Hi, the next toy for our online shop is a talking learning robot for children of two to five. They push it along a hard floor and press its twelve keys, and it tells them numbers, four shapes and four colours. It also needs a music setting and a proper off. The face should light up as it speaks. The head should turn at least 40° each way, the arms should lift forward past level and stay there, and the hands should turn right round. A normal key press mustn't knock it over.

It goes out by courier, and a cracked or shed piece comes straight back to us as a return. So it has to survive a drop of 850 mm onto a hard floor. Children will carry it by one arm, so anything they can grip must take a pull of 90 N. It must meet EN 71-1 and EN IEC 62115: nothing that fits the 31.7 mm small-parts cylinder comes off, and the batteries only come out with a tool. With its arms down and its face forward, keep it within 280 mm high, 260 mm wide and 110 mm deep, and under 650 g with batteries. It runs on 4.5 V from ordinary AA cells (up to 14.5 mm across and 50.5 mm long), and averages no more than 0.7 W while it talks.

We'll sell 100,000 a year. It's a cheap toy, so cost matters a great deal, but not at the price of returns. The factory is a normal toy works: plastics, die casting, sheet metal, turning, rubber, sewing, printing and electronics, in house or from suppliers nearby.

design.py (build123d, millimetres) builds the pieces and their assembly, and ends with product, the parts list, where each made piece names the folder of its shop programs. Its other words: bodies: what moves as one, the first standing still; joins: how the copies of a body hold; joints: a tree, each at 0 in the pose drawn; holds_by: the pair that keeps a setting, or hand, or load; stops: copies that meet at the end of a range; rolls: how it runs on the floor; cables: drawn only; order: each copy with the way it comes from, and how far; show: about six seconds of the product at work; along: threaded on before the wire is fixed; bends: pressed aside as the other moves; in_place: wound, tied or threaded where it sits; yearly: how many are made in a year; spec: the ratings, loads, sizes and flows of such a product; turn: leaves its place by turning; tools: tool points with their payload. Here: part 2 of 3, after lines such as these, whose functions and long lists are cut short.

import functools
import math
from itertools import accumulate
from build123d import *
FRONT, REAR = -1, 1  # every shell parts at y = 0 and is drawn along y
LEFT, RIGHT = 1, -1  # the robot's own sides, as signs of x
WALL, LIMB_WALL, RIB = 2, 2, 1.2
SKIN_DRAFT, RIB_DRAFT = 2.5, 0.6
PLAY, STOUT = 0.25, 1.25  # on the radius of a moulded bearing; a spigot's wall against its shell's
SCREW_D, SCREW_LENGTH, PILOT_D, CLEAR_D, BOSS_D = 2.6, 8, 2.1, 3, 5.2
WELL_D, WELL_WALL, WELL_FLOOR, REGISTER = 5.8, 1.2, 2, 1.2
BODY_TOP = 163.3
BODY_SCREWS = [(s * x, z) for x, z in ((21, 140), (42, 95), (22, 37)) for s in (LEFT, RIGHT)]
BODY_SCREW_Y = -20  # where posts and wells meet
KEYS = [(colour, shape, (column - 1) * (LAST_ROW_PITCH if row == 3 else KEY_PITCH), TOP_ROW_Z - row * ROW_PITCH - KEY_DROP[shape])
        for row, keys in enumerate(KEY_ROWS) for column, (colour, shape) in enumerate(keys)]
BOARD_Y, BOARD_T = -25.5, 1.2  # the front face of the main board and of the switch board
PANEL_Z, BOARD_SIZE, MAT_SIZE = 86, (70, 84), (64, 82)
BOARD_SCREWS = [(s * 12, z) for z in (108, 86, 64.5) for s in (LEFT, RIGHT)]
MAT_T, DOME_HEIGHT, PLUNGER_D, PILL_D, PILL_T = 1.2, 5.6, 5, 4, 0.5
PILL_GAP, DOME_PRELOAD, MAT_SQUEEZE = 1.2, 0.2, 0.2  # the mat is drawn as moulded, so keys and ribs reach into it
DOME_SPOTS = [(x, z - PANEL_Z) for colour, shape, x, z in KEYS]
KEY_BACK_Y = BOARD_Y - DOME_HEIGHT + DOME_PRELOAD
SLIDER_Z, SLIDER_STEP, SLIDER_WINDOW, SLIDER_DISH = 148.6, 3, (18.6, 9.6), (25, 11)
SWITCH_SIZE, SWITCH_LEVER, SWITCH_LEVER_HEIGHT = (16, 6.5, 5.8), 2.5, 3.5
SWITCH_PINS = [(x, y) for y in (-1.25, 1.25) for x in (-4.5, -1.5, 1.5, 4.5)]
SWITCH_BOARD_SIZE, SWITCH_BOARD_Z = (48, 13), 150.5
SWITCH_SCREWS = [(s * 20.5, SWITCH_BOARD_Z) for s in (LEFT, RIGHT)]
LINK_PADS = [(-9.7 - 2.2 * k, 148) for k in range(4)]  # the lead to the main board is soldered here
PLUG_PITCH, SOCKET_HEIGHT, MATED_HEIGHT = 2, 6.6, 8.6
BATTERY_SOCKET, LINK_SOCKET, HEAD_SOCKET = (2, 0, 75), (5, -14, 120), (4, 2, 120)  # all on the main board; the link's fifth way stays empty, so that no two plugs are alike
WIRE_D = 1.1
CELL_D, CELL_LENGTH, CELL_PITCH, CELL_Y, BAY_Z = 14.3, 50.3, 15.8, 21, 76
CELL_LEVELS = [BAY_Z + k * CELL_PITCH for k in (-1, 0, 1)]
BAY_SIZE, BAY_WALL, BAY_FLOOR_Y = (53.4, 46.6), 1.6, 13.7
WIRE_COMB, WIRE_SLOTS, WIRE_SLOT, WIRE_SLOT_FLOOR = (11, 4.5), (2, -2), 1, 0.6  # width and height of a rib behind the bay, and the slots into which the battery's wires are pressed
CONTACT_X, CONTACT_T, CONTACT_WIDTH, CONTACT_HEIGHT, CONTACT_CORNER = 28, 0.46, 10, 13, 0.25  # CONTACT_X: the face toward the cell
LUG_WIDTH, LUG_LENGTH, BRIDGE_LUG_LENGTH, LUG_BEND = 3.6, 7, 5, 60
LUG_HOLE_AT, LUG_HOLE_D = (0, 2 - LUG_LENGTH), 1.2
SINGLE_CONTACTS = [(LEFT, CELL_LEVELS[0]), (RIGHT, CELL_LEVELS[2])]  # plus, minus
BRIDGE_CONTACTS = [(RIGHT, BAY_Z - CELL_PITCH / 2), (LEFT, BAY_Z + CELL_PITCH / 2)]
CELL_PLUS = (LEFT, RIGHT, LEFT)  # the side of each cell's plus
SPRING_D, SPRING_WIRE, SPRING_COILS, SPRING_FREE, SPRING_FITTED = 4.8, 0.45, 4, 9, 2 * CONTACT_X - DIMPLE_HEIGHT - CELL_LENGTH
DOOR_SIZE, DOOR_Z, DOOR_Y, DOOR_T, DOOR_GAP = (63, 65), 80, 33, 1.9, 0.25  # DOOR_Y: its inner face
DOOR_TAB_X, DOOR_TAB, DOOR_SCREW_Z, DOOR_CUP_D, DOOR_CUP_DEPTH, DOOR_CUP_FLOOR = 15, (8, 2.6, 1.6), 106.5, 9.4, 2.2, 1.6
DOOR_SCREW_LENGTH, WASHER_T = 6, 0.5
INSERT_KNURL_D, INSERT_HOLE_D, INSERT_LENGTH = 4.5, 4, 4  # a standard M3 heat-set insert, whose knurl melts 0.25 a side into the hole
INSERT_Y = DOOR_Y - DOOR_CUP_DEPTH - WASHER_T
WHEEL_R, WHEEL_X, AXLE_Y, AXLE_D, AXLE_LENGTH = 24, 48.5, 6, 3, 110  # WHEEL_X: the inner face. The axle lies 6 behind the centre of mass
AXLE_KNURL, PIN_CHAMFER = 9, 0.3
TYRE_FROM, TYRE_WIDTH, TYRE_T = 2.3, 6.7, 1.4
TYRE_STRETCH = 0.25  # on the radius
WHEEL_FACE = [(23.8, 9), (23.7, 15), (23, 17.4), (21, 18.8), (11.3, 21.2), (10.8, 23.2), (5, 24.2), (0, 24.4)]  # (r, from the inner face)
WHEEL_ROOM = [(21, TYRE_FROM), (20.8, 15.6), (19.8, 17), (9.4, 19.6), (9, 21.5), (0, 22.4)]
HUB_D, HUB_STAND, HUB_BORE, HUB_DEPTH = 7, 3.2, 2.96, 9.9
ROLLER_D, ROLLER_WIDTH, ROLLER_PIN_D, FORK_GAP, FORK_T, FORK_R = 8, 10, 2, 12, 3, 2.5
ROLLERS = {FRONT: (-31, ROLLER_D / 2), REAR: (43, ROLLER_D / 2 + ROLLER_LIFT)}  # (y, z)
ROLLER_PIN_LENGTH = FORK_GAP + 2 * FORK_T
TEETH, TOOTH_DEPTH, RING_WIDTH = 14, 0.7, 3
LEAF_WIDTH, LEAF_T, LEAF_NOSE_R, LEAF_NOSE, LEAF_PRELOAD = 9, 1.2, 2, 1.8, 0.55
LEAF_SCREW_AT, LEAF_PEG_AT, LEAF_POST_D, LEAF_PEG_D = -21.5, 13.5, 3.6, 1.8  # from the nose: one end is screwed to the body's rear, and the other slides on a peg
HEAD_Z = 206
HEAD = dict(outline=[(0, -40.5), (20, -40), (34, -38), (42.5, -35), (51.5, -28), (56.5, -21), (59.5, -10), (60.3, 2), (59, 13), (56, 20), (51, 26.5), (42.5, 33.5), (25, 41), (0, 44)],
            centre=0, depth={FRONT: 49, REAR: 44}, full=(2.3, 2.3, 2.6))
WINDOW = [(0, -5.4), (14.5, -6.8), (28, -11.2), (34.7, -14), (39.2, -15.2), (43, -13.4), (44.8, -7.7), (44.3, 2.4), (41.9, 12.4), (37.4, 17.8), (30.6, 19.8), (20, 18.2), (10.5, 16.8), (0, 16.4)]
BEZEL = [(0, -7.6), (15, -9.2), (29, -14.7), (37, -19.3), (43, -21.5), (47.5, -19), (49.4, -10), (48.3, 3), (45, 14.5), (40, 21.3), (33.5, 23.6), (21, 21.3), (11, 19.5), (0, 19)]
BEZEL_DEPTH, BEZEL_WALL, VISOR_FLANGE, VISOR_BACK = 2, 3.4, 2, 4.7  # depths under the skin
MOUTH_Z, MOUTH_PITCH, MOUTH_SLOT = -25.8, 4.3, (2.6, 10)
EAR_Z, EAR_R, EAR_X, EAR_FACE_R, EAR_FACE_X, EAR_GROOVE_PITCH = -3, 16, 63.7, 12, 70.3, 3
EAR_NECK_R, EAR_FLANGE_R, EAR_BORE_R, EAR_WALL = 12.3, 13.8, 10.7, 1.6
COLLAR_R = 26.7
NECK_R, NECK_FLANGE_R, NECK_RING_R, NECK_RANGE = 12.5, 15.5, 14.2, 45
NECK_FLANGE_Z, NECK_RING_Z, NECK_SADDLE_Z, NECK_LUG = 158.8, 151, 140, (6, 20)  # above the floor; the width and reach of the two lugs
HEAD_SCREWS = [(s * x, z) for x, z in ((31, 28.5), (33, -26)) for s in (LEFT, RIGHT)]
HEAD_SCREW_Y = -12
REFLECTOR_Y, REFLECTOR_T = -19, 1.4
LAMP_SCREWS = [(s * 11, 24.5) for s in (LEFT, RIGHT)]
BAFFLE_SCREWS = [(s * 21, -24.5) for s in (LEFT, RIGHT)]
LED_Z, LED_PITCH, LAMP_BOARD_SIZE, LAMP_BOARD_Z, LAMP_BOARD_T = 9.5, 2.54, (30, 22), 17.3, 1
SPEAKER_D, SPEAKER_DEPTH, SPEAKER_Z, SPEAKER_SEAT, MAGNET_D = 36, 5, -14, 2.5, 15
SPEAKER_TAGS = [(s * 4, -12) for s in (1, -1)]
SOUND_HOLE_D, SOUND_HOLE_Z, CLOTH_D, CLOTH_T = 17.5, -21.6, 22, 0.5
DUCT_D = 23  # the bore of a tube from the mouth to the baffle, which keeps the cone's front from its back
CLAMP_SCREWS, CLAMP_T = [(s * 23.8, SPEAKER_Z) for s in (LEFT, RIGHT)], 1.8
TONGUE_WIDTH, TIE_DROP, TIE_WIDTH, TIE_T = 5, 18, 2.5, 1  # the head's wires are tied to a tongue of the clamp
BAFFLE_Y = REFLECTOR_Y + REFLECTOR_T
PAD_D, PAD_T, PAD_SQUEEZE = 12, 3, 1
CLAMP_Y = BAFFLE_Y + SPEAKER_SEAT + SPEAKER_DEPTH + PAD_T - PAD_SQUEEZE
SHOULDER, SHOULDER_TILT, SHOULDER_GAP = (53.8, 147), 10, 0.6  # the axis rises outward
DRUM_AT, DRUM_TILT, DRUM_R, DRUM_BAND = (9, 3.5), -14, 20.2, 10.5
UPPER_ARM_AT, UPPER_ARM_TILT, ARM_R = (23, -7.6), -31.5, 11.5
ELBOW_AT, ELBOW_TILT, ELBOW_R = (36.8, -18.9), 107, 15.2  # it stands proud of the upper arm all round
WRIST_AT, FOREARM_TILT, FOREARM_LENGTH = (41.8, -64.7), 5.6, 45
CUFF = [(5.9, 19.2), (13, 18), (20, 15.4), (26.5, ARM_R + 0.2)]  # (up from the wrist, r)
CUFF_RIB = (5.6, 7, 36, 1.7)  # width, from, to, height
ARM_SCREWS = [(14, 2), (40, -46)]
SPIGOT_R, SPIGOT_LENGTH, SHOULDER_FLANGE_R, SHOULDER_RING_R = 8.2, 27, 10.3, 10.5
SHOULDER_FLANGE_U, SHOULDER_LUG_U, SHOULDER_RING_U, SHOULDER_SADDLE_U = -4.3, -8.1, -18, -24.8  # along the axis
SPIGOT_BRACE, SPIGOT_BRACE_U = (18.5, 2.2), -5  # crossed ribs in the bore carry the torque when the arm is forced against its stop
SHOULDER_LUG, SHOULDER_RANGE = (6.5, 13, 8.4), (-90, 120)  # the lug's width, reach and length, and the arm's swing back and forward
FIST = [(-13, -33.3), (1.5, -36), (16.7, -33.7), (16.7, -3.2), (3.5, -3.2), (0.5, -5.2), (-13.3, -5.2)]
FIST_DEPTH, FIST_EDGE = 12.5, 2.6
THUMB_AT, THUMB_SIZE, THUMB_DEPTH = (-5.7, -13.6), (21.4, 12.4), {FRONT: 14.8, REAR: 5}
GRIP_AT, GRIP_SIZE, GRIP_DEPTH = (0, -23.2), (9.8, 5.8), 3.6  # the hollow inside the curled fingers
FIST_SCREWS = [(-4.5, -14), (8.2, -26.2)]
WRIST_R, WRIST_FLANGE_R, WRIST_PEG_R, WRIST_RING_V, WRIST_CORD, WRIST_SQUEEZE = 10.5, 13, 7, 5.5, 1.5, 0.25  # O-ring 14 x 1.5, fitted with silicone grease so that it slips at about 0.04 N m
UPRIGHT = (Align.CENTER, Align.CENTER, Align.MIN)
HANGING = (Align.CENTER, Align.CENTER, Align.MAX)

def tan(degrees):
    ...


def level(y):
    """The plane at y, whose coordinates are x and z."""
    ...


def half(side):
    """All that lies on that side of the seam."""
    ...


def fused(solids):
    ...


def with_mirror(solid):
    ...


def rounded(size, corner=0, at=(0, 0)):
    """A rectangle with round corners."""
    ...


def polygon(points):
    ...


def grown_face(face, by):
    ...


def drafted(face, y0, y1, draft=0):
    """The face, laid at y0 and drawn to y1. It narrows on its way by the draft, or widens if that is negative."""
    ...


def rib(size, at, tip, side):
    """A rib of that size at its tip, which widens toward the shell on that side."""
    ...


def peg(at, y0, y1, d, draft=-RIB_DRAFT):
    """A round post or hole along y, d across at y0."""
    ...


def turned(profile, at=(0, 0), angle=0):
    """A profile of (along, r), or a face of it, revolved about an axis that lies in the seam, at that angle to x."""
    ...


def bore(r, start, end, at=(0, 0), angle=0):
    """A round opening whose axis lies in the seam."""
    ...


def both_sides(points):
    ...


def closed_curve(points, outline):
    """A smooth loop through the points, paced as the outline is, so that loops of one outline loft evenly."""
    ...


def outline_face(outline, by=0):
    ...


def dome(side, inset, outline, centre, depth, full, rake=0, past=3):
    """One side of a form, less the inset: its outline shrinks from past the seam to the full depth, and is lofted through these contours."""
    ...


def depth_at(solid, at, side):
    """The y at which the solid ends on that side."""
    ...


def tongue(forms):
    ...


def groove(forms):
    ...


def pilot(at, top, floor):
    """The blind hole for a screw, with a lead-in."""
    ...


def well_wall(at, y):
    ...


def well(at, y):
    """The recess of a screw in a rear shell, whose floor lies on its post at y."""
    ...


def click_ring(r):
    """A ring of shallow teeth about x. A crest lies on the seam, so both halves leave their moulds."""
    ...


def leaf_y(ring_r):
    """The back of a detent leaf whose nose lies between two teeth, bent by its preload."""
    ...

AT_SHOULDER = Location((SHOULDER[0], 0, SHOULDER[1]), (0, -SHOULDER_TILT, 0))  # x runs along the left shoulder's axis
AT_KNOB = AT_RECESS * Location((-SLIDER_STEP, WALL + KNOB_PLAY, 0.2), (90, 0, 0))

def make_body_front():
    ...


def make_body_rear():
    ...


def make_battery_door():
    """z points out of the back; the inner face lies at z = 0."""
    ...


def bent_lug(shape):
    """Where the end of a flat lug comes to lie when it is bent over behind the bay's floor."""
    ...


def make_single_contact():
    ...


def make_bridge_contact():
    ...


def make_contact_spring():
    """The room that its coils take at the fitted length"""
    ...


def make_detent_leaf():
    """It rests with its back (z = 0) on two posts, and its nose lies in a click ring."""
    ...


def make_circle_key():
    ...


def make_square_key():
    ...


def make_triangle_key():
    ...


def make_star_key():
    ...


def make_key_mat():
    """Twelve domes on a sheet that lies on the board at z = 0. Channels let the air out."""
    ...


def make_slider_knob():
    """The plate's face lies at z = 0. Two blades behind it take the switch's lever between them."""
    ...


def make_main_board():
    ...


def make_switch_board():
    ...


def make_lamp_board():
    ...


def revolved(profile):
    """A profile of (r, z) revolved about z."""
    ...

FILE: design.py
@functools.cache
def make_side_wheel():
    """A cup with a hub cap, a seat for the tyre and a hub. z points outward from the wheel's inner face."""
    seat = WHEEL_R - TYRE_T
    with BuildPart() as wheel:
        with BuildSketch(Plane.XZ) as section:
            Polygon((seat - 0.1, TYRE_FROM), (seat, TYRE_FROM + TYRE_WIDTH), *WHEEL_FACE, *WHEEL_ROOM[::-1], align=None)
            fillet([v for v in section.vertices() if v.Y > 14 and v.X > 4], 1)
            Polygon((0, -HUB_STAND), (HUB_D / 2 - 0.3, -HUB_STAND), (HUB_D / 2, 23), (0, 23), align=None)
        revolve(axis=Axis.Z)
        with Locations((0, 0, -HUB_STAND)):
            Cylinder(HUB_BORE / 2, HUB_DEPTH, align=UPRIGHT, mode=Mode.SUBTRACT)
            Cone(HUB_BORE / 2 - 0.1, HUB_BORE / 2 - 0.4, WHEEL_ROOM[-1][1] + HUB_STAND, align=UPRIGHT, mode=Mode.SUBTRACT)
            Cone(AXLE_D / 2 + 0.4, HUB_BORE / 2, 0.8, align=UPRIGHT, mode=Mode.SUBTRACT)
    return wheel.part


@functools.cache
def make_wheel_disc():
    """It closes the wheel's inner side and keeps the tyre on its seat."""
    hole, spigot, rim = HUB_D / 2 - 0.1, WHEEL_ROOM[0][0] - 0.06, WHEEL_FACE[0][0]
    return revolved([(hole, 0), (rim - 0.5, 0), (rim, 0.5), (rim, TYRE_FROM), (spigot, TYRE_FROM), (spigot - 0.04, TYRE_FROM + 2.6), (spigot - 0.4, TYRE_FROM + 3),
                     (spigot - 1.4, TYRE_FROM + 3), (spigot - 1.5, 1.5), (hole, 1.5)])


@functools.cache
def make_tyre():
    inner, top = WHEEL_R - TYRE_T - TYRE_STRETCH, TYRE_FROM + TYRE_WIDTH
    return revolved([(inner - 0.1, TYRE_FROM), (WHEEL_R - 0.2, TYRE_FROM), (WHEEL_R, TYRE_FROM + 0.5), (WHEEL_R, top - 0.5), (WHEEL_R - 0.2, top), (inner, top)])


def steel_pin(d, length):
    with BuildPart() as pin:
        Cylinder(d / 2, length)
        chamfer(pin.edges().filter_by(GeomType.CIRCLE), PIN_CHAMFER)
    return pin.part


def make_axle():
    """Both ends are knurled for the hubs. The knurls are not drawn"""
    return steel_pin(AXLE_D, AXLE_LENGTH)


def make_roller_pin():
    """The end that goes in last is knurled for its lug. The knurl is not drawn"""
    return steel_pin(ROLLER_PIN_D, ROLLER_PIN_LENGTH)


@functools.cache
def make_roller():
    end, hub, hole = ROLLER_WIDTH / 2, FORK_GAP / 2 - PLAY, ROLLER_PIN_D / 2 + 0.12
    with BuildPart() as roller:
        with BuildSketch(Plane.XZ) as section:
            with BuildLine():
                Polyline((ROLLER_D / 2 - 0.4, -end), (2.1, -end), (2, -hub), (hole + 0.06, -hub), (hole - 0.05, hub), (2, hub), (2.1, end), (ROLLER_D / 2 - 0.4, end))
                ThreePointArc((ROLLER_D / 2 - 0.4, end), (ROLLER_D / 2, 0), (ROLLER_D / 2 - 0.4, -end))
            make_face()
            fillet(section.vertices().group_by(Axis.X)[-1], 0.6)
        revolve(axis=Axis.Z)
    return roller.part


# ================================================================ head
@functools.cache
def head_dome(side, inset):
    return dome(side, inset, **HEAD)


@functools.cache
def head_form(side, inset):
    """The head with its ear collars and its neck. The flat faces are slight cones, for the draw."""
    thin, thick = inset * EAR_WALL / WALL, inset * STOUT
    base, foot = BODY_TOP + 0.2 - HEAD_Z + thick, NECK_SADDLE_Z - 1.5 - HEAD_Z - inset
    ear = turned([(50, 0), (50, EAR_R - 0.2 - thin), (EAR_X - 0.2 - thin, EAR_R - 0.3 - thin), (EAR_X + 0.6 - thin, 0)], (0, EAR_Z))
    neck = turned([(foot - 0.25 - 3 * inset, 0), (foot, NECK_R - thick), (base, NECK_R - thick), (base + 0.7, COLLAR_R - inset), (-25, COLLAR_R - inset), (-25, 0)], angle=90)
    return fused([head_dome(side, inset), *with_mirror(ear), neck])


def ear_holes():
    return with_mirror(bore(EAR_NECK_R + 0.15, EAR_X - 3, EAR_X + 0.5, (0, EAR_Z)))


def neck_fittings(side):
    """The flange that keeps the head on, the click ring, and a lug on each side between flange and collar."""
    z, (width, reach) = NECK_FLANGE_Z - HEAD_Z, NECK_LUG
    flange = turned([(z - 1.2, 0), (z - 1.2, NECK_R - 1), (z - 0.9, NECK_FLANGE_R), (z + 0.9, NECK_FLANGE_R), (z + 1.2, NECK_R - 1), (z + 1.2, 0)], angle=90)
    height = BODY_TOP + 1.2 - NECK_FLANGE_Z
    lugs = drafted(rounded((2 * reach, height), at=(0, z + height / 2)), 0, side * width / 2, 1)
    return [flange, lugs, Location((0, 0, NECK_RING_Z - HEAD_Z), (0, -90, 0)) * click_ring(NECK_RING_R)]


@functools.cache
def bezel():
    """The bevel round the visor, and the window inside it."""
    outer = [Vector(x, depth_at(head_dome(FRONT, 0), (x, z), FRONT), z) for x, z in both_sides(BEZEL)]
    inner = [Vector(x, depth_at(head_dome(FRONT, BEZEL_DEPTH), (x, z), FRONT), z) for x, z in both_sides(WINDOW)]
    outer = [a + (a - b) * 0.3 for a, b in zip(outer, inner)]
    loops = [[(p.X, -60, p.Z) for p in outer], outer, inner, [(p.X, -20, p.Z) for p in inner]]
    return Solid.make_loft([closed_curve(loop, WINDOW) for loop in loops], ruled=True)


@functools.cache
def make_head_front():
    room = head_dome(FRONT, WALL)
    posts = [(at, HEAD_SCREW_Y) for at in HEAD_SCREWS] + [(at, REFLECTOR_Y) for at in LAMP_SCREWS + BAFFLE_SCREWS]
    with BuildPart() as inside:
        add(drafted(outline_face(BEZEL, 1), -60, -18))  # the wall is thicker behind the bevel
        add(head_dome(FRONT, BEZEL_WALL), mode=Mode.SUBTRACT)
        add([peg(at, top, -50, BOSS_D) for at, top in posts])
        add(with_mirror(rib((8, RIB), (EAR_X - 5.3, EAR_Z), -EAR_NECK_R - 0.5, FRONT)))  # a key for each ear cap
        add(peg((0, SOUND_HOLE_Z), REFLECTOR_Y, -50, DUCT_D + 2 * RIB) - peg((0, SOUND_HOLE_Z), REFLECTOR_Y, -50, DUCT_D, RIB_DRAFT))  # the sound duct, which the baffle's screws draw shut
        add(head_form(FRONT, WALL / 2), mode=Mode.INTERSECT)
    with BuildPart() as shell:
        add(head_form(FRONT, 0))
        add(neck_fittings(FRONT))
        add(half(FRONT), mode=Mode.INTERSECT)
        add(head_form(FRONT, WALL), mode=Mode.SUBTRACT)
        add(inside.part)
        add(bezel(), mode=Mode.SUBTRACT)
        add([drafted(rounded(MOUTH_SLOT, MOUTH_SLOT[0] / 2, (k * MOUTH_PITCH, MOUTH_Z)), -52, -30) for k in (-1, 0, 1)], mode=Mode.SUBTRACT)
        add([pilot(at, top, depth_at(room, at, FRONT) + 0.4) for at, top in posts], mode=Mode.SUBTRACT)
        add(groove([HEAD]), mode=Mode.SUBTRACT)
        add(ear_holes(), mode=Mode.SUBTRACT)
    return shell.part


@functools.cache
def make_head_rear():
    with BuildPart() as inside:
        add([well_wall(at, HEAD_SCREW_Y) for at in HEAD_SCREWS])
        add(head_dome(REAR, WALL / 2) + half(FRONT), mode=Mode.INTERSECT)
    with BuildPart() as lip:
        add(tongue([HEAD]))
        add(Solid.make_box(2 * COLLAR_R, 10, 20, Plane((-COLLAR_R, -5, -50))), mode=Mode.SUBTRACT)
    with BuildPart() as shell:
        add(head_form(REAR, 0))
        add(neck_fittings(REAR))
        add(half(REAR), mode=Mode.INTERSECT)
        add(lip.part)
        add(head_form(REAR, WALL), mode=Mode.SUBTRACT)
        add(inside.part)
        add([well(at, HEAD_SCREW_Y) for at in HEAD_SCREWS], mode=Mode.SUBTRACT)
        add(ear_holes(), mode=Mode.SUBTRACT)
    return shell.part


@functools.cache
def make_visor():
    """A curved pane that fills the window, with a flange behind the wall. Its inside is frosted, and spreads the lamp's light."""
    with BuildPart() as visor:
        add(drafted(outline_face(WINDOW, -0.2), -60, -15) & head_dome(FRONT, BEZEL_DEPTH + 0.1))
        add(drafted(outline_face(WINDOW, VISOR_FLANGE), -60, -16) & head_dome(FRONT, BEZEL_WALL + 0.05))
        add(head_dome(FRONT, VISOR_BACK), mode=Mode.SUBTRACT)
    return visor.part


def window_wall(root, tip):
    """A prism on the window's outline, grown by root at the reflector's plate and by tip 26 in front of it."""
    return Solid.make_loft([level(y) * outline_face(WINDOW, by).outer_wire() for y, by in ((REFLECTOR_Y, root), (REFLECTOR_Y - 26, tip))], ruled=True)


@functools.cache
def make_reflector():
    """A bright tray behind the visor. Its rim holds the visor in, and its back is the speaker's baffle."""
    ring, (lamp_x, lamp_z), (baffle_x, baffle_z) = SPEAKER_D / 2 + 0.15, LAMP_SCREWS[0], BAFFLE_SCREWS[0]
    with BuildPart() as rim:
        add(window_wall(VISOR_FLANGE, VISOR_FLANGE - 0.3))
        add(window_wall(0.45, 0.7), mode=Mode.SUBTRACT)
        add(head_dome(FRONT, VISOR_BACK + 0.05), mode=Mode.INTERSECT)
    with BuildPart() as reflector:
        with BuildSketch(level(REFLECTOR_Y)):
            add(outline_face(WINDOW, VISOR_FLANGE + 0.5))
            add(rounded((LAMP_BOARD_SIZE[0] + 1, 16), 3, (0, lamp_z - 3.7)))
            add(rounded((2 * baffle_x + 13, 23), 5, (0, baffle_z + 7.3)))
            with Locations((0, SPEAKER_Z)):
                Circle(ring + 2)
        extrude(amount=-REFLECTOR_T)
        add(rim.part)
        add(turned([(0, ring - 1.3), (SPEAKER_SEAT, ring - 1.2), (SPEAKER_SEAT, ring), (SPEAKER_SEAT + 1.6, ring), (SPEAKER_SEAT + 2, ring + 0.3), (SPEAKER_SEAT + 2, ring + 1.2), (0, ring + 1.4)])
            .moved(Location((0, BAFFLE_Y, SPEAKER_Z), (0, 0, 90))))
        add([peg(at, CLAMP_Y, BAFFLE_Y, BOSS_D) for at in CLAMP_SCREWS])
        add([pilot(at, CLAMP_Y, BAFFLE_Y) for at in CLAMP_SCREWS], mode=Mode.SUBTRACT)
        with BuildSketch(level(REFLECTOR_Y)):
            with Locations(*LAMP_SCREWS, *BAFFLE_SCREWS):
                Circle(CLEAR_D / 2)
            with Locations((0, LED_Z)):
                Circle(3.1)
            with Locations((0, SOUND_HOLE_Z)):
                Circle(SOUND_HOLE_D / 2)
            with Locations((0, lamp_z)):  # room for the soldered ends of the lamp's wires
                SlotOverall(7, 3.4)
        extrude(amount=-REFLECTOR_T, mode=Mode.SUBTRACT)
    return reflector.part


def make_speaker_cloth():
    """A black, open-weave disc at the end of the sound duct keeps crumbs off the speaker's cone."""
    with BuildPart() as cloth:
        Cylinder(CLOTH_D / 2, CLOTH_T, align=UPRIGHT)
    return cloth.part


def make_speaker_pad():
    """Self-adhesive foam between clamp and magnet, drawn at its free thickness."""
    with BuildPart() as pad:
        Cylinder(PAD_D / 2, PAD_T, align=UPRIGHT)
    return pad.part


@functools.cache
def make_speaker_clamp():
    """A ribbed bar across the speaker's magnet, with a headed tongue for the cable tie."""
    span = 2 * CLAMP_SCREWS[0][0]
    with BuildPart() as clamp:
        with BuildSketch():
            SlotCenterToCenter(span, 8)
            Circle(MAGNET_D / 2 - 1)
            Rectangle(TONGUE_WIDTH, TIE_DROP + TIE_WIDTH, align=(Align.CENTER, Align.MAX))
            with Locations((0, -TIE_DROP - TIE_WIDTH)):
                SlotOverall(TONGUE_WIDTH + 3, 2.2)
            with GridLocations(span, 0, 2, 1):
                Circle(CLEAR_D / 2, mode=Mode.SUBTRACT)
        extrude(amount=CLAMP_T)
        with BuildSketch(Plane.XY.offset(CLAMP_T)):
            with GridLocations(0, 5, 1, 2):
                SlotOverall(span - 9, RIB)
        extrude(amount=2, taper=2)
    return clamp.part


@functools.cache
def make_ear_cap():
    """A cone with a grooved face. z points outward from the end of the head's collar, whose lip runs in the groove behind the cone."""
    face, lip = EAR_FACE_X - EAR_X, EAR_WALL + 0.15
    with BuildPart() as cap:
        with BuildSketch(Plane.XZ) as section:
            Polygon((0, face), (EAR_FACE_R, face), (EAR_R, 1), (EAR_R, 0.25), (EAR_NECK_R, 0.05), (EAR_NECK_R, -lip), (EAR_FLANGE_R, -lip - 0.1), (EAR_FLANGE_R, -lip - 1.5),
                    (EAR_BORE_R, -lip - 1.5), (EAR_BORE_R - 0.15, face - 2), (0, face - 2), align=None)
            fillet([v for v in section.vertices() if v.Y > 3 and v.X > 3], 0.8)
        revolve(axis=Axis.Z)
        with BuildSketch(Plane.XY.offset(face)):
            for k in range(-2, 3):
                with Locations((k * EAR_GROOVE_PITCH, 0)):
                    SlotOverall(2 * math.sqrt((EAR_FACE_R - 2) ** 2 - (k * EAR_GROOVE_PITCH) ** 2), 1.1, rotation=90)
        extrude(amount=-0.3, mode=Mode.SUBTRACT)
        with Locations((EAR_NECK_R + 0.2, 0, -lip + 0.02)):
            Box(3, RIB + 0.4, 3, align=(Align.MIN, Align.CENTER, Align.MAX), mode=Mode.SUBTRACT)
    return cap.part


# ================================================================ arms
def forearm_profile(inset, cuff=0):
    """Tube, flared cuff and end ring, as (up from the wrist, r). Inside, a ring rib bears on the wrist's O-ring."""
    flare = [(v, r + cuff - inset * 1.05) for v, r in CUFF]
    tube, widest = flare[-1][1], flare[0][1]
    with BuildSketch() as profile:
        with BuildLine():
            if inset == LIMB_WALL:
                seat = WRIST_PEG_R + WRIST_CORD - WRIST_SQUEEZE
                flare[0] = (WRIST_RING_V + 1.1, widest - 0.3)
                Polyline((inset - 0.6, 0), (inset + 0.3, widest - 2), (WRIST_RING_V - 1.1, widest), (WRIST_RING_V - 0.65, seat), (WRIST_RING_V + 0.65, seat), flare[0])
            elif inset or cuff:
                Polyline((inset - 0.6, 0), (inset + 0.3, widest - 2.6), (inset + 2.8, widest), flare[0])
            else:
                Line((-0.6, 0), (0.3, widest - 3.6))
                RadiusArc((0.3, widest - 3.6), (4.3, widest), 3.9)
                Polyline((4.3, widest), (5.1, widest - 0.6), flare[0])
            Spline(*flare)
            Polyline(flare[-1], (FOREARM_LENGTH, tube), (FOREARM_LENGTH, 0), (inset - 0.6, 0))
        make_face()
    return profile.face()


def elbow_profile(inset):
    """A ball, cut off below where the forearm leaves it."""
    r, cut = ELBOW_R - inset, inset - 4.5
    with BuildSketch() as profile:
        Circle(r)
        Polygon((cut - 2.5, 0), (cut + 0.5, 20), (20, 20), (20, 0), align=None, mode=Mode.INTERSECT)
        fillet(profile.vertices().sort_by(Axis.Y)[-1], 2.6 - inset)
    return profile.face()


ON_AXIS = Rot(0, -SHOULDER_TILT, 0)  # x runs along the shoulder's axis
AT_WRIST = Location((WRIST_AT[0], 0, WRIST_AT[1]), (0, -FOREARM_TILT, 0))  # z runs up the forearm


@functools.cache
def arm_form(side, inset):
    """The left arm: shoulder drum, upper arm, elbow, forearm and the spigot that runs in the body."""
    r, band, slant = DRUM_R - inset, DRUM_BAND, inset * 0.35
    with BuildPart() as form:
        add(turned([(inset - band - 0.5, 0), (inset - band, r - band + 0.3 + 1.8 * slant), (slant, r), (band - 1.6 * slant, r), (2 * band - 0.2 - inset, 1.6), (2 * band - 0.1 - inset, 0)], DRUM_AT, DRUM_TILT))
        add(turned([(-8, 0), (-8, ARM_R - inset), (18, ARM_R - inset), (18, 0)], UPPER_ARM_AT, UPPER_ARM_TILT))
        add(turned(elbow_profile(inset), ELBOW_AT, ELBOW_TILT))
        add(turned(forearm_profile(inset), WRIST_AT, 90 + FOREARM_TILT))
        split(bisect_by=Plane(ON_AXIS * Plane((SHOULDER_GAP + inset, 0, 0), z_dir=(1, -side * tan(1), 0)).location))
        spigot = SPIGOT_R - inset * STOUT
        add(turned([(inset - SPIGOT_LENGTH - 0.4, 0), (inset - SPIGOT_LENGTH, spigot), (6, spigot), (6, 0)], angle=SHOULDER_TILT))  # its end is closed, so that the inner bearing cannot crush it
    return form.part


def wrist_hole():
    return bore(WRIST_R + PLAY, -3, 0.5, WRIST_AT, FOREARM_TILT - 90)


def limb_joint(side, spots, room):
    """What a limb's half gains and loses at its screws. Each post of the front enters a recess in the rear, which sets the halves to each other."""
    if side == FRONT:
        return [peg(at, REGISTER, -25, BOSS_D) for at in spots], [pilot(at, REGISTER, depth_at(room, at, FRONT) - 0.1) for at in spots]
    return [well_wall(at, 0) for at in spots], [well(at, REGISTER) + peg(at, REGISTER, -1, BOSS_D + 0.15, -4) for at in spots]


@functools.cache
def make_arm(hand, side):
    u, (width, start, end, height), (lug_width, reach, lug_length) = SHOULDER_FLANGE_U, CUFF_RIB, SHOULDER_LUG
    bosses, holes = limb_joint(side, ARM_SCREWS, arm_form(side, LIMB_WALL))
    braces = fused([ON_AXIS * Location((SPIGOT_BRACE_U, 0, 0), (0, turn, 0)) * drafted(rounded(SPIGOT_BRACE), 0, side * SPIGOT_R, -1) for turn in (45, -45)])
    with BuildPart() as arm:
        add(arm_form(side, 0))
        add(turned([(u - 1.2, 0), (u - 1.2, SPIGOT_R - 1), (u - 0.9, SHOULDER_FLANGE_R), (u + 0.9, SHOULDER_FLANGE_R), (u + 1.2, SPIGOT_R - 1), (u + 1.2, 0)], angle=SHOULDER_TILT))
        add(ON_AXIS * Pos(SHOULDER_RING_U, 0, 0) * click_ring(SHOULDER_RING_R))
        add(ON_AXIS * drafted(rounded((lug_length, reach), 0.8, (SHOULDER_LUG_U, -reach / 2)), 0, side * lug_width / 2, 1))
        if side == FRONT:
            add(AT_WRIST * drafted(rounded((width, end - start), width / 2, (0, (start + end) / 2)), -8, -24, 2) & turned(forearm_profile(0, height), WRIST_AT, 90 + FOREARM_TILT))
        add(half(side), mode=Mode.INTERSECT)
        add(arm_form(side, LIMB_WALL), mode=Mode.SUBTRACT)
        add([boss & arm_form(side, LIMB_WALL / 2) for boss in (*bosses, braces)])
        add([*holes, wrist_hole()], mode=Mode.SUBTRACT)
        if hand == RIGHT:
            mirror(about=Plane.YZ, mode=Mode.REPLACE)
    return arm.part


@functools.cache
def fist_form(side, inset):
    """One side of the left fist: hand, thumb and the headed peg that turns in the cuff."""
    thumb = (THUMB_SIZE[0] - 2 * inset, THUMB_SIZE[1] - 2 * inset)
    with BuildSketch() as outline:
        add(grown_face(polygon(FIST), -inset))
        fillet([v for v in outline.vertices() if abs(v.X) > 8], FIST_EDGE + 1 - inset)
    with BuildPart() as form:
        for face, depth, edge in ((outline.face(), FIST_DEPTH, FIST_EDGE), (rounded(thumb, FIST_EDGE + 1 - inset, THUMB_AT), THUMB_DEPTH[side], FIST_EDGE)):
            block = drafted(face, -side, (depth - inset) * side, 2.5)
            add(block.fillet(edge - inset, block.faces().sort_by(Axis((0, 0, 0), (0, side, 0)))[-1].edges()))
        if inset:
            thin = inset * 0.9
            add(turned([(-9, 0), (-9, WRIST_R - thin), (4.4 - inset, WRIST_R - thin), (4.7 - inset, WRIST_PEG_R - thin), (10, WRIST_PEG_R - thin), (10.5, 0)], angle=90))
        else:
            v, bead = WRIST_RING_V + WRIST_CORD / 2, WRIST_PEG_R + 0.6  # the bead keeps the O-ring on
            add(turned([(-8, 0), (-8, WRIST_R), (2.3, WRIST_R), (2.45, WRIST_FLANGE_R), (4.2, WRIST_FLANGE_R), (4.7, WRIST_PEG_R), (v, WRIST_PEG_R), (v + 0.6, bead), (v + 1.2, bead), (v + 2, WRIST_PEG_R - 0.3), (v + 2.5, 0)], angle=90))
    return form.part


def grip_hollow(under=0):
    """The hollow in the fist's front, or the wall's inside round it."""
    return drafted(rounded((GRIP_SIZE[0] + 2 * under, GRIP_SIZE[1] + 2 * under), 1.2 + under, GRIP_AT), GRIP_DEPTH + under - FIST_DEPTH, -FIST_DEPTH - 0.1, -2)


@functools.cache
def make_fist(hand, side):
    bosses, holes = limb_joint(side, FIST_SCREWS, fist_form(side, LIMB_WALL))
    with BuildPart() as fist:
        add(fist_form(side, 0))
        add(half(side), mode=Mode.INTERSECT)
        add(fist_form(side, LIMB_WALL), mode=Mode.SUBTRACT)
        if side == FRONT:
            bosses, holes = [*bosses, grip_hollow(RIB + 0.2)], [*holes, grip_hollow()]
        add([boss & (fist_form(side, LIMB_WALL / 2) + half(-side)) for boss in bosses])
        add(holes, mode=Mode.SUBTRACT)
        if hand == RIGHT:
            mirror(about=Plane.YZ, mode=Mode.REPLACE)
    return fist.part


def make_left_arm_front():
    return make_arm(LEFT, FRONT)


def make_left_arm_rear():
    return make_arm(LEFT, REAR)


def make_right_arm_front():
    return make_arm(RIGHT, FRONT)


def make_right_arm_rear():
    return make_arm(RIGHT, REAR)


def make_left_fist_front():
    return make_fist(LEFT, FRONT)


def make_left_fist_rear():
    return make_fist(LEFT, REAR)


def make_right_fist_front():
    return make_fist(RIGHT, FRONT)


def make_right_fist_rear():
    return make_fist(RIGHT, REAR)


# ================================================================ bought parts
def pan_screw(shank, head_d, head_height):
    """A pan head with a cross recess on a shank of (r, z)."""
    with BuildPart() as screw:
        add(revolved([*shank, (head_d / 2, 0), (head_d / 2, head_height * 0.55), (head_d / 3, head_height), (0, head_height)]))
        with BuildSketch(Plane.XY.offset(head_height)):
            with PolarLocations(0, 2, angular_range=180):
                Rectangle(head_d * 0.55, 0.6)
        extrude(amount=-head_height * 0.6, mode=Mode.SUBTRACT)
    return screw.part


@functools.cache
def make_screw():
    return pan_screw([(0, -SCREW_LENGTH), (0.25, -SCREW_LENGTH), (SCREW_D / 2, 2.1 - SCREW_LENGTH), (SCREW_D / 2, 0)], 4.9, 2.15)


def make_door_screw():
    return pan_screw([(0, -DOOR_SCREW_LENGTH), (1.15, -DOOR_SCREW_LENGTH), (1.5, 0.35 - DOOR_SCREW_LENGTH), (1.5, 0)], 5.6, 2.4)


def make_door_insert():
    """It is drawn at the size of its hole, without the knurl that stands out into the plastic"""
    return revolved([(1.5, 0), (1.5, -INSERT_LENGTH), (INSERT_HOLE_D / 2, -INSERT_LENGTH), (INSERT_HOLE_D / 2, 0)])


def make_retaining_washer():
    """Its bore grips the door screw's thread, and is drawn at the major diameter"""
    return revolved([(1.5, 0), (3, 0), (3, WASHER_T), (1.5, WASHER_T)])


@functools.cache
def make_cell():
    r, shoulder = CELL_D / 2, CELL_LENGTH - 1.2
    return revolved([(0, 0), (r - 0.4, 0), (r, 0.5), (r, shoulder - 0.5), (r - 0.4, shoulder), (2.55, shoulder), (2.55, CELL_LENGTH), (0, CELL_LENGTH)])


@functools.cache
def make_carbon_pill():
    return revolved([(0, 0), (PILL_D / 2, 0), (PILL_D / 2, PILL_T), (0, PILL_T)])


@functools.cache
def make_wrist_ring():
    with BuildPart() as ring:
        Torus(WRIST_PEG_R + WRIST_CORD / 2, WRIST_CORD / 2)
    return ring.part


def make_slide_switch():
    length, width, height = SWITCH_SIZE
    with BuildPart() as case:
        Box(*SWITCH_SIZE, align=UPRIGHT)
        with Locations((0, 0, 2)):
            Box(length - 1.2, width - 1.2, height - 2.5, align=UPRIGHT, mode=Mode.SUBTRACT)
            Box(SWITCH_LEVER + 2 * SLIDER_STEP + 0.1, SWITCH_LEVER + 0.2, height, align=UPRIGHT, mode=Mode.SUBTRACT)
        with Locations(*SWITCH_PINS):
            Cylinder(0.35, BOARD_T + 1.2, align=HANGING)
    return case.part


def make_switch_lever():
    length, width, height = SWITCH_SIZE
    with BuildPart() as lever:
        with Locations((0, 0, 2.05)):
            Box(length - 1.4 - 2 * SLIDER_STEP, width - 1.3, height - 2.6, align=UPRIGHT)
            Box(SWITCH_LEVER, SWITCH_LEVER, height - 2.05 + SWITCH_LEVER_HEIGHT, align=UPRIGHT)
    return lever.part


def plug_size(ways):
    return (PLUG_PITCH * (ways - 1) + 3.8, 3.6)


def make_socket(ways):
    with BuildPart() as socket:
        Box(PLUG_PITCH * (ways - 1) + 5.95, 5, SOCKET_HEIGHT, align=UPRIGHT)
        with Locations((0, 0, 1.8)):
            Box(plug_size(ways)[0] - 0.04, plug_size(ways)[1] - 0.04, SOCKET_HEIGHT, align=UPRIGHT, mode=Mode.SUBTRACT)
        with Locations((0, 2, 3)):  # the keyway
            Box(1.4, 2, SOCKET_HEIGHT, align=UPRIGHT, mode=Mode.SUBTRACT)
    return socket.part


def make_plug(ways):
    with BuildPart() as plug:
        with Locations((0, 0, 1.8)):
            Box(*plug_size(ways), MATED_HEIGHT - 1.8, align=UPRIGHT)
        with Locations((0, 1.9, 3.2)):  # the key
            Box(1.2, 1, MATED_HEIGHT - 3.2, align=UPRIGHT)
    return plug.part


def make_led():
    with BuildPart() as led:
        Cylinder(2.9, 1, align=UPRIGHT)
        Cylinder(2.5, 8.6, align=UPRIGHT)
        fillet(led.edges().sort_by(Axis.Z)[-1], 2.4)
        with GridLocations(LED_PITCH, 0, 2, 1):
            Box(0.5, 0.5, 4, align=HANGING)
    return led.part


def make_cable_tie():
    """Drawn tight round the clamp's tongue and four wires."""
    room = (TONGUE_WIDTH, CLAMP_T + WIRE_D + 0.1)
    with BuildPart() as tie:
        with BuildSketch():
            RectangleRounded(room[0] + 2 * TIE_T, room[1] + 2 * TIE_T, TIE_T)
            Rectangle(*room, mode=Mode.SUBTRACT)
        extrude(amount=TIE_WIDTH / 2, both=True)
        with Locations((room[0] / 2 + 2.5, 1.5, 0)):
            Box(4, 4, 4)
    return tie.part


def make_speaker():
    """The rim's face lies at z = 0, the magnet behind it."""
    r = SPEAKER_D / 2
    with BuildPart() as speaker:
        add(revolved([(0, 0.8), (5, 1.8), (r - 1.8, 0.5), (r - 1.8, 0), (r, 0), (r, 1.6), (r - 3, 1.9), (r - 4, 2.8), (MAGNET_D / 2, 2.8), (MAGNET_D / 2, SPEAKER_DEPTH), (0, SPEAKER_DEPTH)]))
        with Locations(*[(*at, 2.6) for at in SPEAKER_TAGS]):
            Box(3, 2.4, 0.8, align=UPRIGHT)
    return speaker.part


# ================================================================ places
def facing_back(x, y, z):
    return Plane((x, y, z), x_dir=(-1, 0, 0), z_dir=(0, 1, 0)).location


def facing_front(x, y, z):
    return Plane((x, y, z), x_dir=(1, 0, 0), z_dir=(0, -1, 0)).location


def facing_side(side, x, y, z, x_dir=(0, -1, 0)):
    return Plane((side * x, y, z), x_dir=x_dir, z_dir=(side, 0, 0)).location


def shoulder(hand):
    return Location((hand * SHOULDER[0], 0, SHOULDER[1]))


def wrist(hand):
    return shoulder(hand) * Location((hand * WRIST_AT[0], 0, WRIST_AT[1]), (0, -hand * FOREARM_TILT, 0))


def shoulder_leaf(hand):
    ring = (AT_SHOULDER * Pos(SHOULDER_RING_U, 0, 0)).position
    return facing_front(hand * ring.X, leaf_y(SHOULDER_RING_R), ring.Z) * Rot(0, 0, 90 + hand * SHOULDER_TILT)


def limb_screws(place, hand, spots):
    return [place * facing_back(hand * x, REGISTER + WELL_FLOOR, z) for x, z in spots]


def contact_place(side, z):
    return facing_side(side, CONTACT_X, BAY_FLOOR_Y, z, (0, 0, -side))


def socket_place(socket):
    return facing_back(socket[1], BOARD_Y + BOARD_T, socket[2])


AT_HEAD = Location((0, 0, HEAD_Z))
LEAF_PLACES = [shoulder_leaf(LEFT), shoulder_leaf(RIGHT), facing_front(0, leaf_y(NECK_RING_R), NECK_RING_Z)]
HANDS = {"left": LEFT, "right": RIGHT}
KEY_PLACES = {f"{colour} {shape} key": facing_front(x, KEY_BACK_Y, z) for colour, shape, x, z in KEYS}

SCREW_PLACES = {
    "body": [facing_back(x, BODY_SCREW_Y + WELL_FLOOR, z) for x, z in BODY_SCREWS],
    "leaves": [place * Pos(LEAF_SCREW_AT, 0, LEAF_T) for place in LEAF_PLACES],
    "main board": [facing_back(x, BOARD_Y + BOARD_T, z) for x, z in BOARD_SCREWS],
    "switch board": [facing_back(x, BOARD_Y + BOARD_T, z) for x, z in SWITCH_SCREWS],
    "head": [AT_HEAD * facing_back(x, HEAD_SCREW_Y + WELL_FLOOR, z) for x, z in HEAD_SCREWS],
    "lamp board": [AT_HEAD * facing_back(x, BAFFLE_Y + LAMP_BOARD_T, z) for x, z in LAMP_SCREWS],
    "baffle": [AT_HEAD * facing_back(x, BAFFLE_Y, z) for x, z in BAFFLE_SCREWS],
    "clamp": [AT_HEAD * facing_back(x, CLAMP_Y + CLAMP_T, z) for x, z in CLAMP_SCREWS],
    **{f"{name} arm": limb_screws(shoulder(hand), hand, ARM_SCREWS) for name, hand in HANDS.items()},
    **{f"{name} fist": limb_screws(wrist(hand), hand, FIST_SCREWS) for name, hand in HANDS.items()},
}
DOOR_SCREW_Y = DOOR_Y - DOOR_CUP_DEPTH + DOOR_CUP_FLOOR

if __name__ == "__main__":
    assembly = Compound(children=[
        Location() * make_body_rear(),  # Body rear-1
        Location() * make_body_front(),  # Body front-1
        KEY_PLACES["Yellow triangle key"] * make_triangle_key(),  # Yellow triangle key-1
        KEY_PLACES["Blue square key"] * make_square_key(),  # Blue square key-1
        KEY_PLACES["Red circle key"] * make_circle_key(),  # Red circle key-1
        KEY_PLACES["Red square key"] * make_square_key(),  # Red square key-1
        KEY_PLACES["Green circle key"] * make_circle_key(),  # Green circle key-1
        KEY_PLACES["Blue star key"] * make_star_key(),  # Blue star key-1
        KEY_PLACES["Blue circle key"] * make_circle_key(),  # Blue circle key-1
        KEY_PLACES["Yellow star key"] * make_star_key(),  # Yellow star key-1
        KEY_PLACES["Green triangle key"] * make_triangle_key(),  # Green triangle key-1
        KEY_PLACES["Green star key"] * make_star_key(),  # Green star key-1
        KEY_PLACES["Red triangle key"] * make_triangle_key(),  # Red triangle key-1
        KEY_PLACES["Yellow square key"] * make_square_key(),  # Yellow square key-1
        facing_front(0, BOARD_Y, PANEL_Z) * make_key_mat(),  # Key mat-1
        *[facing_front(x, BOARD_Y - PILL_GAP, PANEL_Z + z) * make_carbon_pill() for x, z in DOME_SPOTS],  # Carbon pill
        facing_back(0, BOARD_Y, PANEL_Z) * make_main_board(),  # Main board-1
        socket_place(LINK_SOCKET) * make_socket(LINK_SOCKET[0]),  # Link socket-1
        socket_place(LINK_SOCKET) * make_plug(LINK_SOCKET[0]),  # Link plug-1
        socket_place(HEAD_SOCKET) * make_socket(HEAD_SOCKET[0]),  # Head socket-1
        socket_place(HEAD_SOCKET) * make_plug(HEAD_SOCKET[0]),  # Head plug-1
        AT_KNOB * make_slider_knob(),  # Slider knob-1
        facing_back(0, BOARD_Y, SWITCH_BOARD_Z) * make_switch_board(),  # Switch board-1
        facing_front(0, BOARD_Y, SLIDER_Z) * make_slide_switch(),  # Slide switch-1
        facing_front(-SLIDER_STEP, BOARD_Y, SLIDER_Z) * make_switch_lever(),  # Switch lever-1
        socket_place(BATTERY_SOCKET) * make_socket(BATTERY_SOCKET[0]),  # Battery socket-1
        socket_place(BATTERY_SOCKET) * make_plug(BATTERY_SOCKET[0]),  # Battery plug-1
        *[contact_place(side, z) * make_single_contact() for side, z in SINGLE_CONTACTS],  # Single contact
        *[contact_place(side, z) * make_bridge_contact() for side, z in BRIDGE_CONTACTS],  # Bridge contact
        *[facing_side(plus, -CONTACT_X, CELL_Y, z) * make_contact_spring() for plus, z in zip(CELL_PLUS, CELL_LEVELS)],  # Contact spring
        *[facing_side(plus, SPRING_FITTED - CONTACT_X, CELL_Y, z) * make_cell() for plus, z in zip(CELL_PLUS, CELL_LEVELS)],  # Cell
        facing_back(0, DOOR_Y, DOOR_Z) * make_battery_door(),  # Battery door-1
        facing_back(0, DOOR_SCREW_Y, DOOR_SCREW_Z) * make_door_screw(),  # Door screw-1
        facing_back(0, INSERT_Y, DOOR_SCREW_Z) * make_retaining_washer(),  # Retaining washer-1
        facing_back(0, INSERT_Y, DOOR_SCREW_Z) * make_door_insert(),  # Door insert-1
        facing_side(LEFT, 0, AXLE_Y, WHEEL_R) * make_axle(),  # Axle-1
        *[facing_side(side, WHEEL_X, AXLE_Y, WHEEL_R) * make_side_wheel() for side in (LEFT, RIGHT)],  # Side wheel
        *[facing_side(side, WHEEL_X, AXLE_Y, WHEEL_R) * make_wheel_disc() for side in (LEFT, RIGHT)],  # Wheel disc
        *[facing_side(side, WHEEL_X, AXLE_Y, WHEEL_R) * make_tyre() for side in (LEFT, RIGHT)],  # Tyre
        facing_side(LEFT, 0, *ROLLERS[FRONT]) * make_roller(),  # Front roller-1
        facing_side(LEFT, 0, *ROLLERS[REAR]) * make_roller(),  # Rear roller-1
        *[facing_side(LEFT, 0, y, z) * make_roller_pin() for y, z in ROLLERS.values()],  # Roller pin
        *[place * make_detent_leaf() for place in LEAF_PLACES],  # Detent leaf
        AT_HEAD * make_head_front(),  # Head front-1
        AT_HEAD * make_head_rear(),  # Head rear-1
        AT_HEAD * make_visor(),  # Visor-1
        AT_HEAD * make_reflector(),  # Reflector-1
        AT_HEAD * facing_front(0, REFLECTOR_Y, SOUND_HOLE_Z) * make_speaker_cloth(),  # Speaker cloth-1
        AT_HEAD * facing_back(0, BAFFLE_Y, LAMP_BOARD_Z) * make_lamp_board(),  # Lamp board-1
        AT_HEAD * facing_front(0, BAFFLE_Y, LED_Z) * make_led(),  # LED-1
        AT_HEAD * facing_back(0, BAFFLE_Y + SPEAKER_SEAT, SPEAKER_Z) * make_speaker(),  # Speaker-1
        AT_HEAD * facing_back(0, CLAMP_Y, SPEAKER_Z) * make_speaker_clamp(),  # Speaker clamp-1
        AT_HEAD * facing_front(0, CLAMP_Y, SPEAKER_Z) * make_speaker_pad(),  # Speaker pad-1
        AT_HEAD * Pos(0, CLAMP_Y + (CLAMP_T + WIRE_D + 0.1) / 2, SPEAKER_Z - TIE_DROP) * make_cable_tie(),  # Cable tie-1
        *[AT_HEAD * facing_side(side, EAR_X, 0, EAR_Z) * make_ear_cap() for side in (LEFT, RIGHT)],  # Ear cap
        shoulder(LEFT) * make_left_arm_front(),  # Left arm front-1
        shoulder(LEFT) * make_left_arm_rear(),  # Left arm rear-1
        shoulder(RIGHT) * make_right_arm_front(),  # Right arm front-1
        shoulder(RIGHT) * make_right_arm_rear(),  # Right arm rear-1
        wrist(LEFT) * make_left_fist_front(),  # Left fist front-1
        wrist(LEFT) * make_left_fist_rear(),  # Left fist rear-1
        wrist(RIGHT) * make_right_fist_front(),  # Right fist front-1
        wrist(RIGHT) * make_right_fist_rear(),  # Right fist rear-1
        *[wrist(hand) * Pos(0, 0, WRIST_RING_V) * make_wrist_ring() for hand in (LEFT, RIGHT)],  # Wrist O-ring
        *[place * make_screw() for places in SCREW_PLACES.values() for place in places],  # Screw
    ])


# ================================================================ the product
def copies(name, count):
    return [f"{name}-{k + 1}" for k in range(count)]


def screws(use):
    uses = [name for name, places in SCREW_PLACES.items() for place in places]
    return [f"Screw-{k + 1}" for k, name in enumerate(uses) if name == use]


def made(name, material, finish, **more):
    return {name: {"folder": name.lower().replace(" ", "_"), "material": material, "finish": finish, **more}}


def put(names, way=(0, 1, 0), travel=30):
    return {"put": [names] if isinstance(names, str) else names, "from": list(way), "travel": travel}


def first(name):
    return {"put": [name]}


def lead(colour, *points):
    return {"d": WIRE_D, "finish": f"{colour} plastic", "through": [[body, list(at), list(way)] for body, at, way in points]}


def plug_pin(socket, pin):
    """Where a wire leaves its plug."""
    return (socket[1] + PLUG_PITCH * ((socket[0] + 1) / 2 - pin), BOARD_Y + BOARD_T + MATED_HEIGHT, socket[2])


def battery_lead(colour, contact, pin):
    """From the lug's eye along the back of the bay, through its slot of the comb, and round a loop of 80 that lets the shells lie apart while it is plugged in."""
    side, end, up = contact[0], plug_pin(BATTERY_SOCKET, pin), (0, 0, 1)
    x, y = WIRE_SLOTS[pin - 1], BAY_FLOOR_Y - BAY_WALL - WIRE_SLOT_FLOOR - WIRE_D / 2 - 0.1
    eye = (contact_place(*contact) * Pos(*bent_lug(Vertex(*LUG_HOLE_AT, CONTACT_T / 2)).center())).position
    lead_in = [((17, 4, 66), (-0.5, 0, 1)), ((13, 8, 82), up), ((7.5, y, 88), (-1, 0, 0))] if side == LEFT else [((-17, 4, 92), (1, 0, 0)), ((-8, 8, 90), (1, 0.3, -0.6))]
    loop = [((x, y, BAY_Z + 3), DOWN), ((x, y, BAY_Z - 3), DOWN), ((x, 8, 52), DOWN), ((x, 0, 44), OUT), ((end[0], -8, 52), up), ((end[0], -9, end[2] - 6), up), (end, OUT)]
    return lead(colour, ("body", eye, (-side, -tan(LUG_BEND), 0)), *(("body", at, way) for at, way in lead_in + loop))


def link_lead(colour, pin):
    """Short and without slack, from the switch board down between the neck's saddle and a screw's post."""
    (x, z), end, gap = LINK_PADS[pin - 1], plug_pin(LINK_SOCKET, pin), -9.8 - 1.3 * pin
    return lead(colour, ("body", (x, BOARD_Y + BOARD_T, z), (0, 1, 0)), ("body", (gap, -17, NECK_SADDLE_Z), (0, 0.3, -1)), ("body", (end[0], -10, end[2] + 6), DOWN), ("body", end, OUT))


def head_lead(colour, pin, end):
    """From the main board round a short loop for the neck's turn, up the neck, through the cable tie and on to its terminal."""
    start, to_speaker, up = plug_pin(HEAD_SOCKET, pin), pin < 3, (0, 0, 1)
    x, y, tie = math.copysign(1.8 if to_speaker else 0.6, end[0]), 1 if to_speaker else 3, (CLAMP_Y + CLAMP_T + WIRE_D / 2 + 0.05, HEAD_Z + SPEAKER_Z - TIE_DROP)
    beyond = [((end[0], tie[0], end[2] + 0.5), (0, -0.7, 1))] if to_speaker else [((end[0], tie[0] + 4, HEAD_Z + SPEAKER_Z), up), ((end[0], tie[0] + 1, end[2] - 8), up)]
    loop = [(start, (0, 1, 0)), ((start[0], y - 6, start[2] - 3), (0, 1, 0)), ((x, y, start[2] + 4), up), ((x, y, NECK_SADDLE_Z), up)]
    return lead(colour, *(("body", at, way) for at, way in loop), ("head", (x, y / 2 - 4, 160), up),
                ("head", (x, tie[0], tie[1] - TIE_WIDTH / 2), up), ("head", (x, tie[0], tie[1] + TIE_WIDTH / 2), up), *(("head", at, way) for at, way in beyond), ("head", end, OUT))


def limb_steps(name):
    side, number = name.capitalize(), 1 + (name == "right")
    return [
        {"group": f"{name} fist", "steps": [first(f"{side} fist front-1"), put(f"{side} fist rear-1"), put(screws(f"{name} fist")), put(f"Wrist O-ring-{number}", WRIST_AXIS[name], 10)]},
        {"group": f"{name} arm", "steps": [first(f"{side} arm front-1"), put(f"@{name} fist", travel=40), put(f"{side} arm rear-1", travel=40), put(screws(f"{name} arm"))]},
    ]


WHITE, ORANGE = "#e6e8ee plastic", "#fa4b0f plastic"
KEY_COLOURS = {"Yellow": "#f2ab1d plastic", "Blue": "#1450c8 plastic", "Red": "#b5121f plastic", "Green": "#3fc02e plastic"}
WRIST_AXIS = {name: list(Vector(0, 0, 1).rotate(Axis.Y, -hand * FOREARM_TILT)) for name, hand in HANDS.items()}
SHOULDER_AXIS = {name: list(Vector(-1, 0, 0).rotate(Axis.Y, -hand * SHOULDER_TILT)) for name, hand in HANDS.items()}  # a positive turn lifts the arm forward
SWITCH = "slide switch, 2 poles, 3 positions with detents, 3 mm steps, 50 V 0.5 A"
SOCKETS = {"Battery": BATTERY_SOCKET, "Link": LINK_SOCKET, "Head": HEAD_SOCKET}
CLICK = 360 / TEETH
OUT, DOWN = (0, -1, 0), (0, 0, -1)

product = {
    "name": "Talk-n-Learn talking robot toy",
    "yearly": 100000,
    "pieces": {
        **{k: v for name in ("Body front", "Body rear", "Head front", "Head rear", "Speaker clamp", "Battery door") for k, v in made(name, "ABS", WHITE).items()},
        **{k: v for name in (*(f"{hand} {limb} {side}" for hand in ("Left", "Right") for limb in ("arm", "fist") for side in ("front", "rear")),
                             "Ear cap", "Slider knob", "Side wheel", "Wheel disc") for k, v in made(name, "ABS", ORANGE).items()},
        **{name: {"folder": "roller", "material": "ABS", "finish": ORANGE} for name in ("Front roller", "Rear roller")},
        **{f"{colour} {shape} key": {"folder": f"{shape}_key", "material": "ABS", "finish": KEY_COLOURS[colour]} for colour, shape, x, z in KEYS},
        **made("Reflector", "ABS", "#5cf019 plastic"),
        **made("Visor", "PC", "#35e01a clear plastic"),
        **made("Speaker cloth", "fabric", "black fabric"),
        **made("Speaker pad", "foam", "black foam"),
        **made("Key mat", "silicone", "light grey rubber"),
        **made("Tyre", "rubber EPDM", "black rubber"),
        **made("Detent leaf", "acetal (POM)", "white plastic", flexible=True),
        **made("Axle", "cold-heading steel C10C", "zinc steel"),
        **made("Roller pin", "cold-heading steel C10C", "zinc steel"),
        **made("Single contact", "steel DC01", "nickel", set=True),
        **made("Bridge contact", "steel DC01", "nickel", set=True),
        **made("Contact spring", "spring steel", "nickel"),
        **{k: v for name in ("Main board", "Switch board", "Lamp board") for k, v in made(name, "FR4", "green plastic").items()},
        "Screw": {"bought": "TAPPING 2.6x8"},
        "Door screw": {"bought": "ISO7045 M3x6"},
        "Door insert": {"bought": "INSERT M3x4"},
        "Retaining washer": {"bought": "nylon retaining washer for M3, 6 x 0.5", "material": "PA6", "finish": "white plastic", "grams": 0.02},
        "Cable tie": {"bought": "cable tie 2.5 x 100", "material": "PA6", "finish": "white plastic", "grams": 0.1},
        "Wrist O-ring": {"bought": "ORING 14x1.5"},
        "Cell": {"bought": "CELL AA", "grams": 23},
        "LED": {"bought": "diffused green LED, 5 mm, 120 degrees, 20 mA", "material": "PC", "finish": "#5cf019 clear plastic", "grams": 0.3},
        "Carbon pill": {"bought": "conductive carbon pill 4 x 0.5", "material": "silicone", "finish": "black rubber", "grams": 0.01},
        "Speaker": {"bought": "film speaker 36 mm, 8 ohm 0.5 W", "material": "steel DC01", "finish": "black paint", "grams": 7},
        "Slide switch": {"bought": SWITCH, "material": "steel DC01", "finish": "nickel", "grams": 1.2},
        "Switch lever": {"bought": SWITCH, "material": "acetal (POM)", "finish": "black plastic", "grams": 0.2},
        **{f"{name} socket": {"bought": f"socket JST B{ways}B-PH-SM4-TB, 2 A", "material": "PA6", "finish": "#efe6cf plastic", "grams": 0.3} for name, (ways, x, z) in SOCKETS.items()},
        **{f"{name} plug": {"bought": f"plug JST PHR-{ways}, 2 A", "material": "PA6", "finish": "white plastic", "grams": 0.2} for name, (ways, x, z) in SOCKETS.items()},
    },
    "bodies": {
        "body": ["Body rear-1", "Body front-1"],
        "head": ["Head front-1", "Head rear-1", "Visor-1", "Reflector-1", "Speaker cloth-1", "Lamp board-1", "LED-1", "Speaker-1", "Speaker clamp-1", "Speaker pad-1", "Cable tie-1", *copies("Ear cap", 2),
                 *screws("head"), *screws("lamp board"), *screws("baffle"), *screws("clamp")],
        **{f"{name} arm": [f"{name.capitalize()} arm front-1", f"{name.capitalize()} arm rear-1", *screws(f"{name} arm")] for name in HANDS},
        **{f"{name} fist": [f"{name.capitalize()} fist front-1", f"{name.capitalize()} fist rear-1", f"Wrist O-ring-{k + 1}", *screws(f"{name} fist")] for k, name in enumerate(HANDS)},
        "wheels": ["Axle-1", *copies("Side wheel", 2), *copies("Wheel disc", 2), *copies("Tyre", 2)],
        "roller": ["Front roller-1"],
        "rear roller": ["Rear roller-1"],
        "slider": ["Slider knob-1", "Switch lever-1"],
        **{name.lower(): [f"{name}-1"] for name in KEY_PLACES},
    },
    "joins": [
        *[[wheel, "Axle-1", "press"] for wheel in copies("Side wheel", 2)],
        *[[disc, wheel, "glue"] for disc, wheel in zip(copies("Wheel disc", 2), copies("Side wheel", 2))],
        ["Roller pin-1", "Body front-1", "press"],
        ["Roller pin-2", "Body rear-1", "press"],
        ["Door insert-1", "Body rear-1", "press"],  # pressed in hot, so that the plastic flows into its knurl
        ["Speaker cloth-1", "Reflector-1", "glue"],
        ["Speaker pad-1", "Speaker clamp-1", "glue"],
        ["Cable tie-1", "Speaker clamp-1", "tie"],
        *[[contact, "Body rear-1", "stake"] for contact in copies("Single contact", 2) + copies("Bridge contact", 2)],  # their lugs are bent over
        *[[spring, contact, "solder"] for spring, contact in zip(copies("Contact spring", 3), ("Bridge contact-1", "Bridge contact-2", "Single contact-2"))],
        *[["Key mat-1", pill, "overmould"] for pill in copies("Carbon pill", len(KEYS))],
        *[[part, board, "solder"] for part, board in (("Slide switch-1", "Switch board-1"), ("Battery socket-1", "Main board-1"), ("Link socket-1", "Main board-1"),
                                                      ("Head socket-1", "Main board-1"), ("LED-1", "Lamp board-1"))],
        *[[f"{name} plug-1", f"{name} socket-1", "press"] for name in SOCKETS],  # their own friction lock holds them, and they can be pulled
    ],
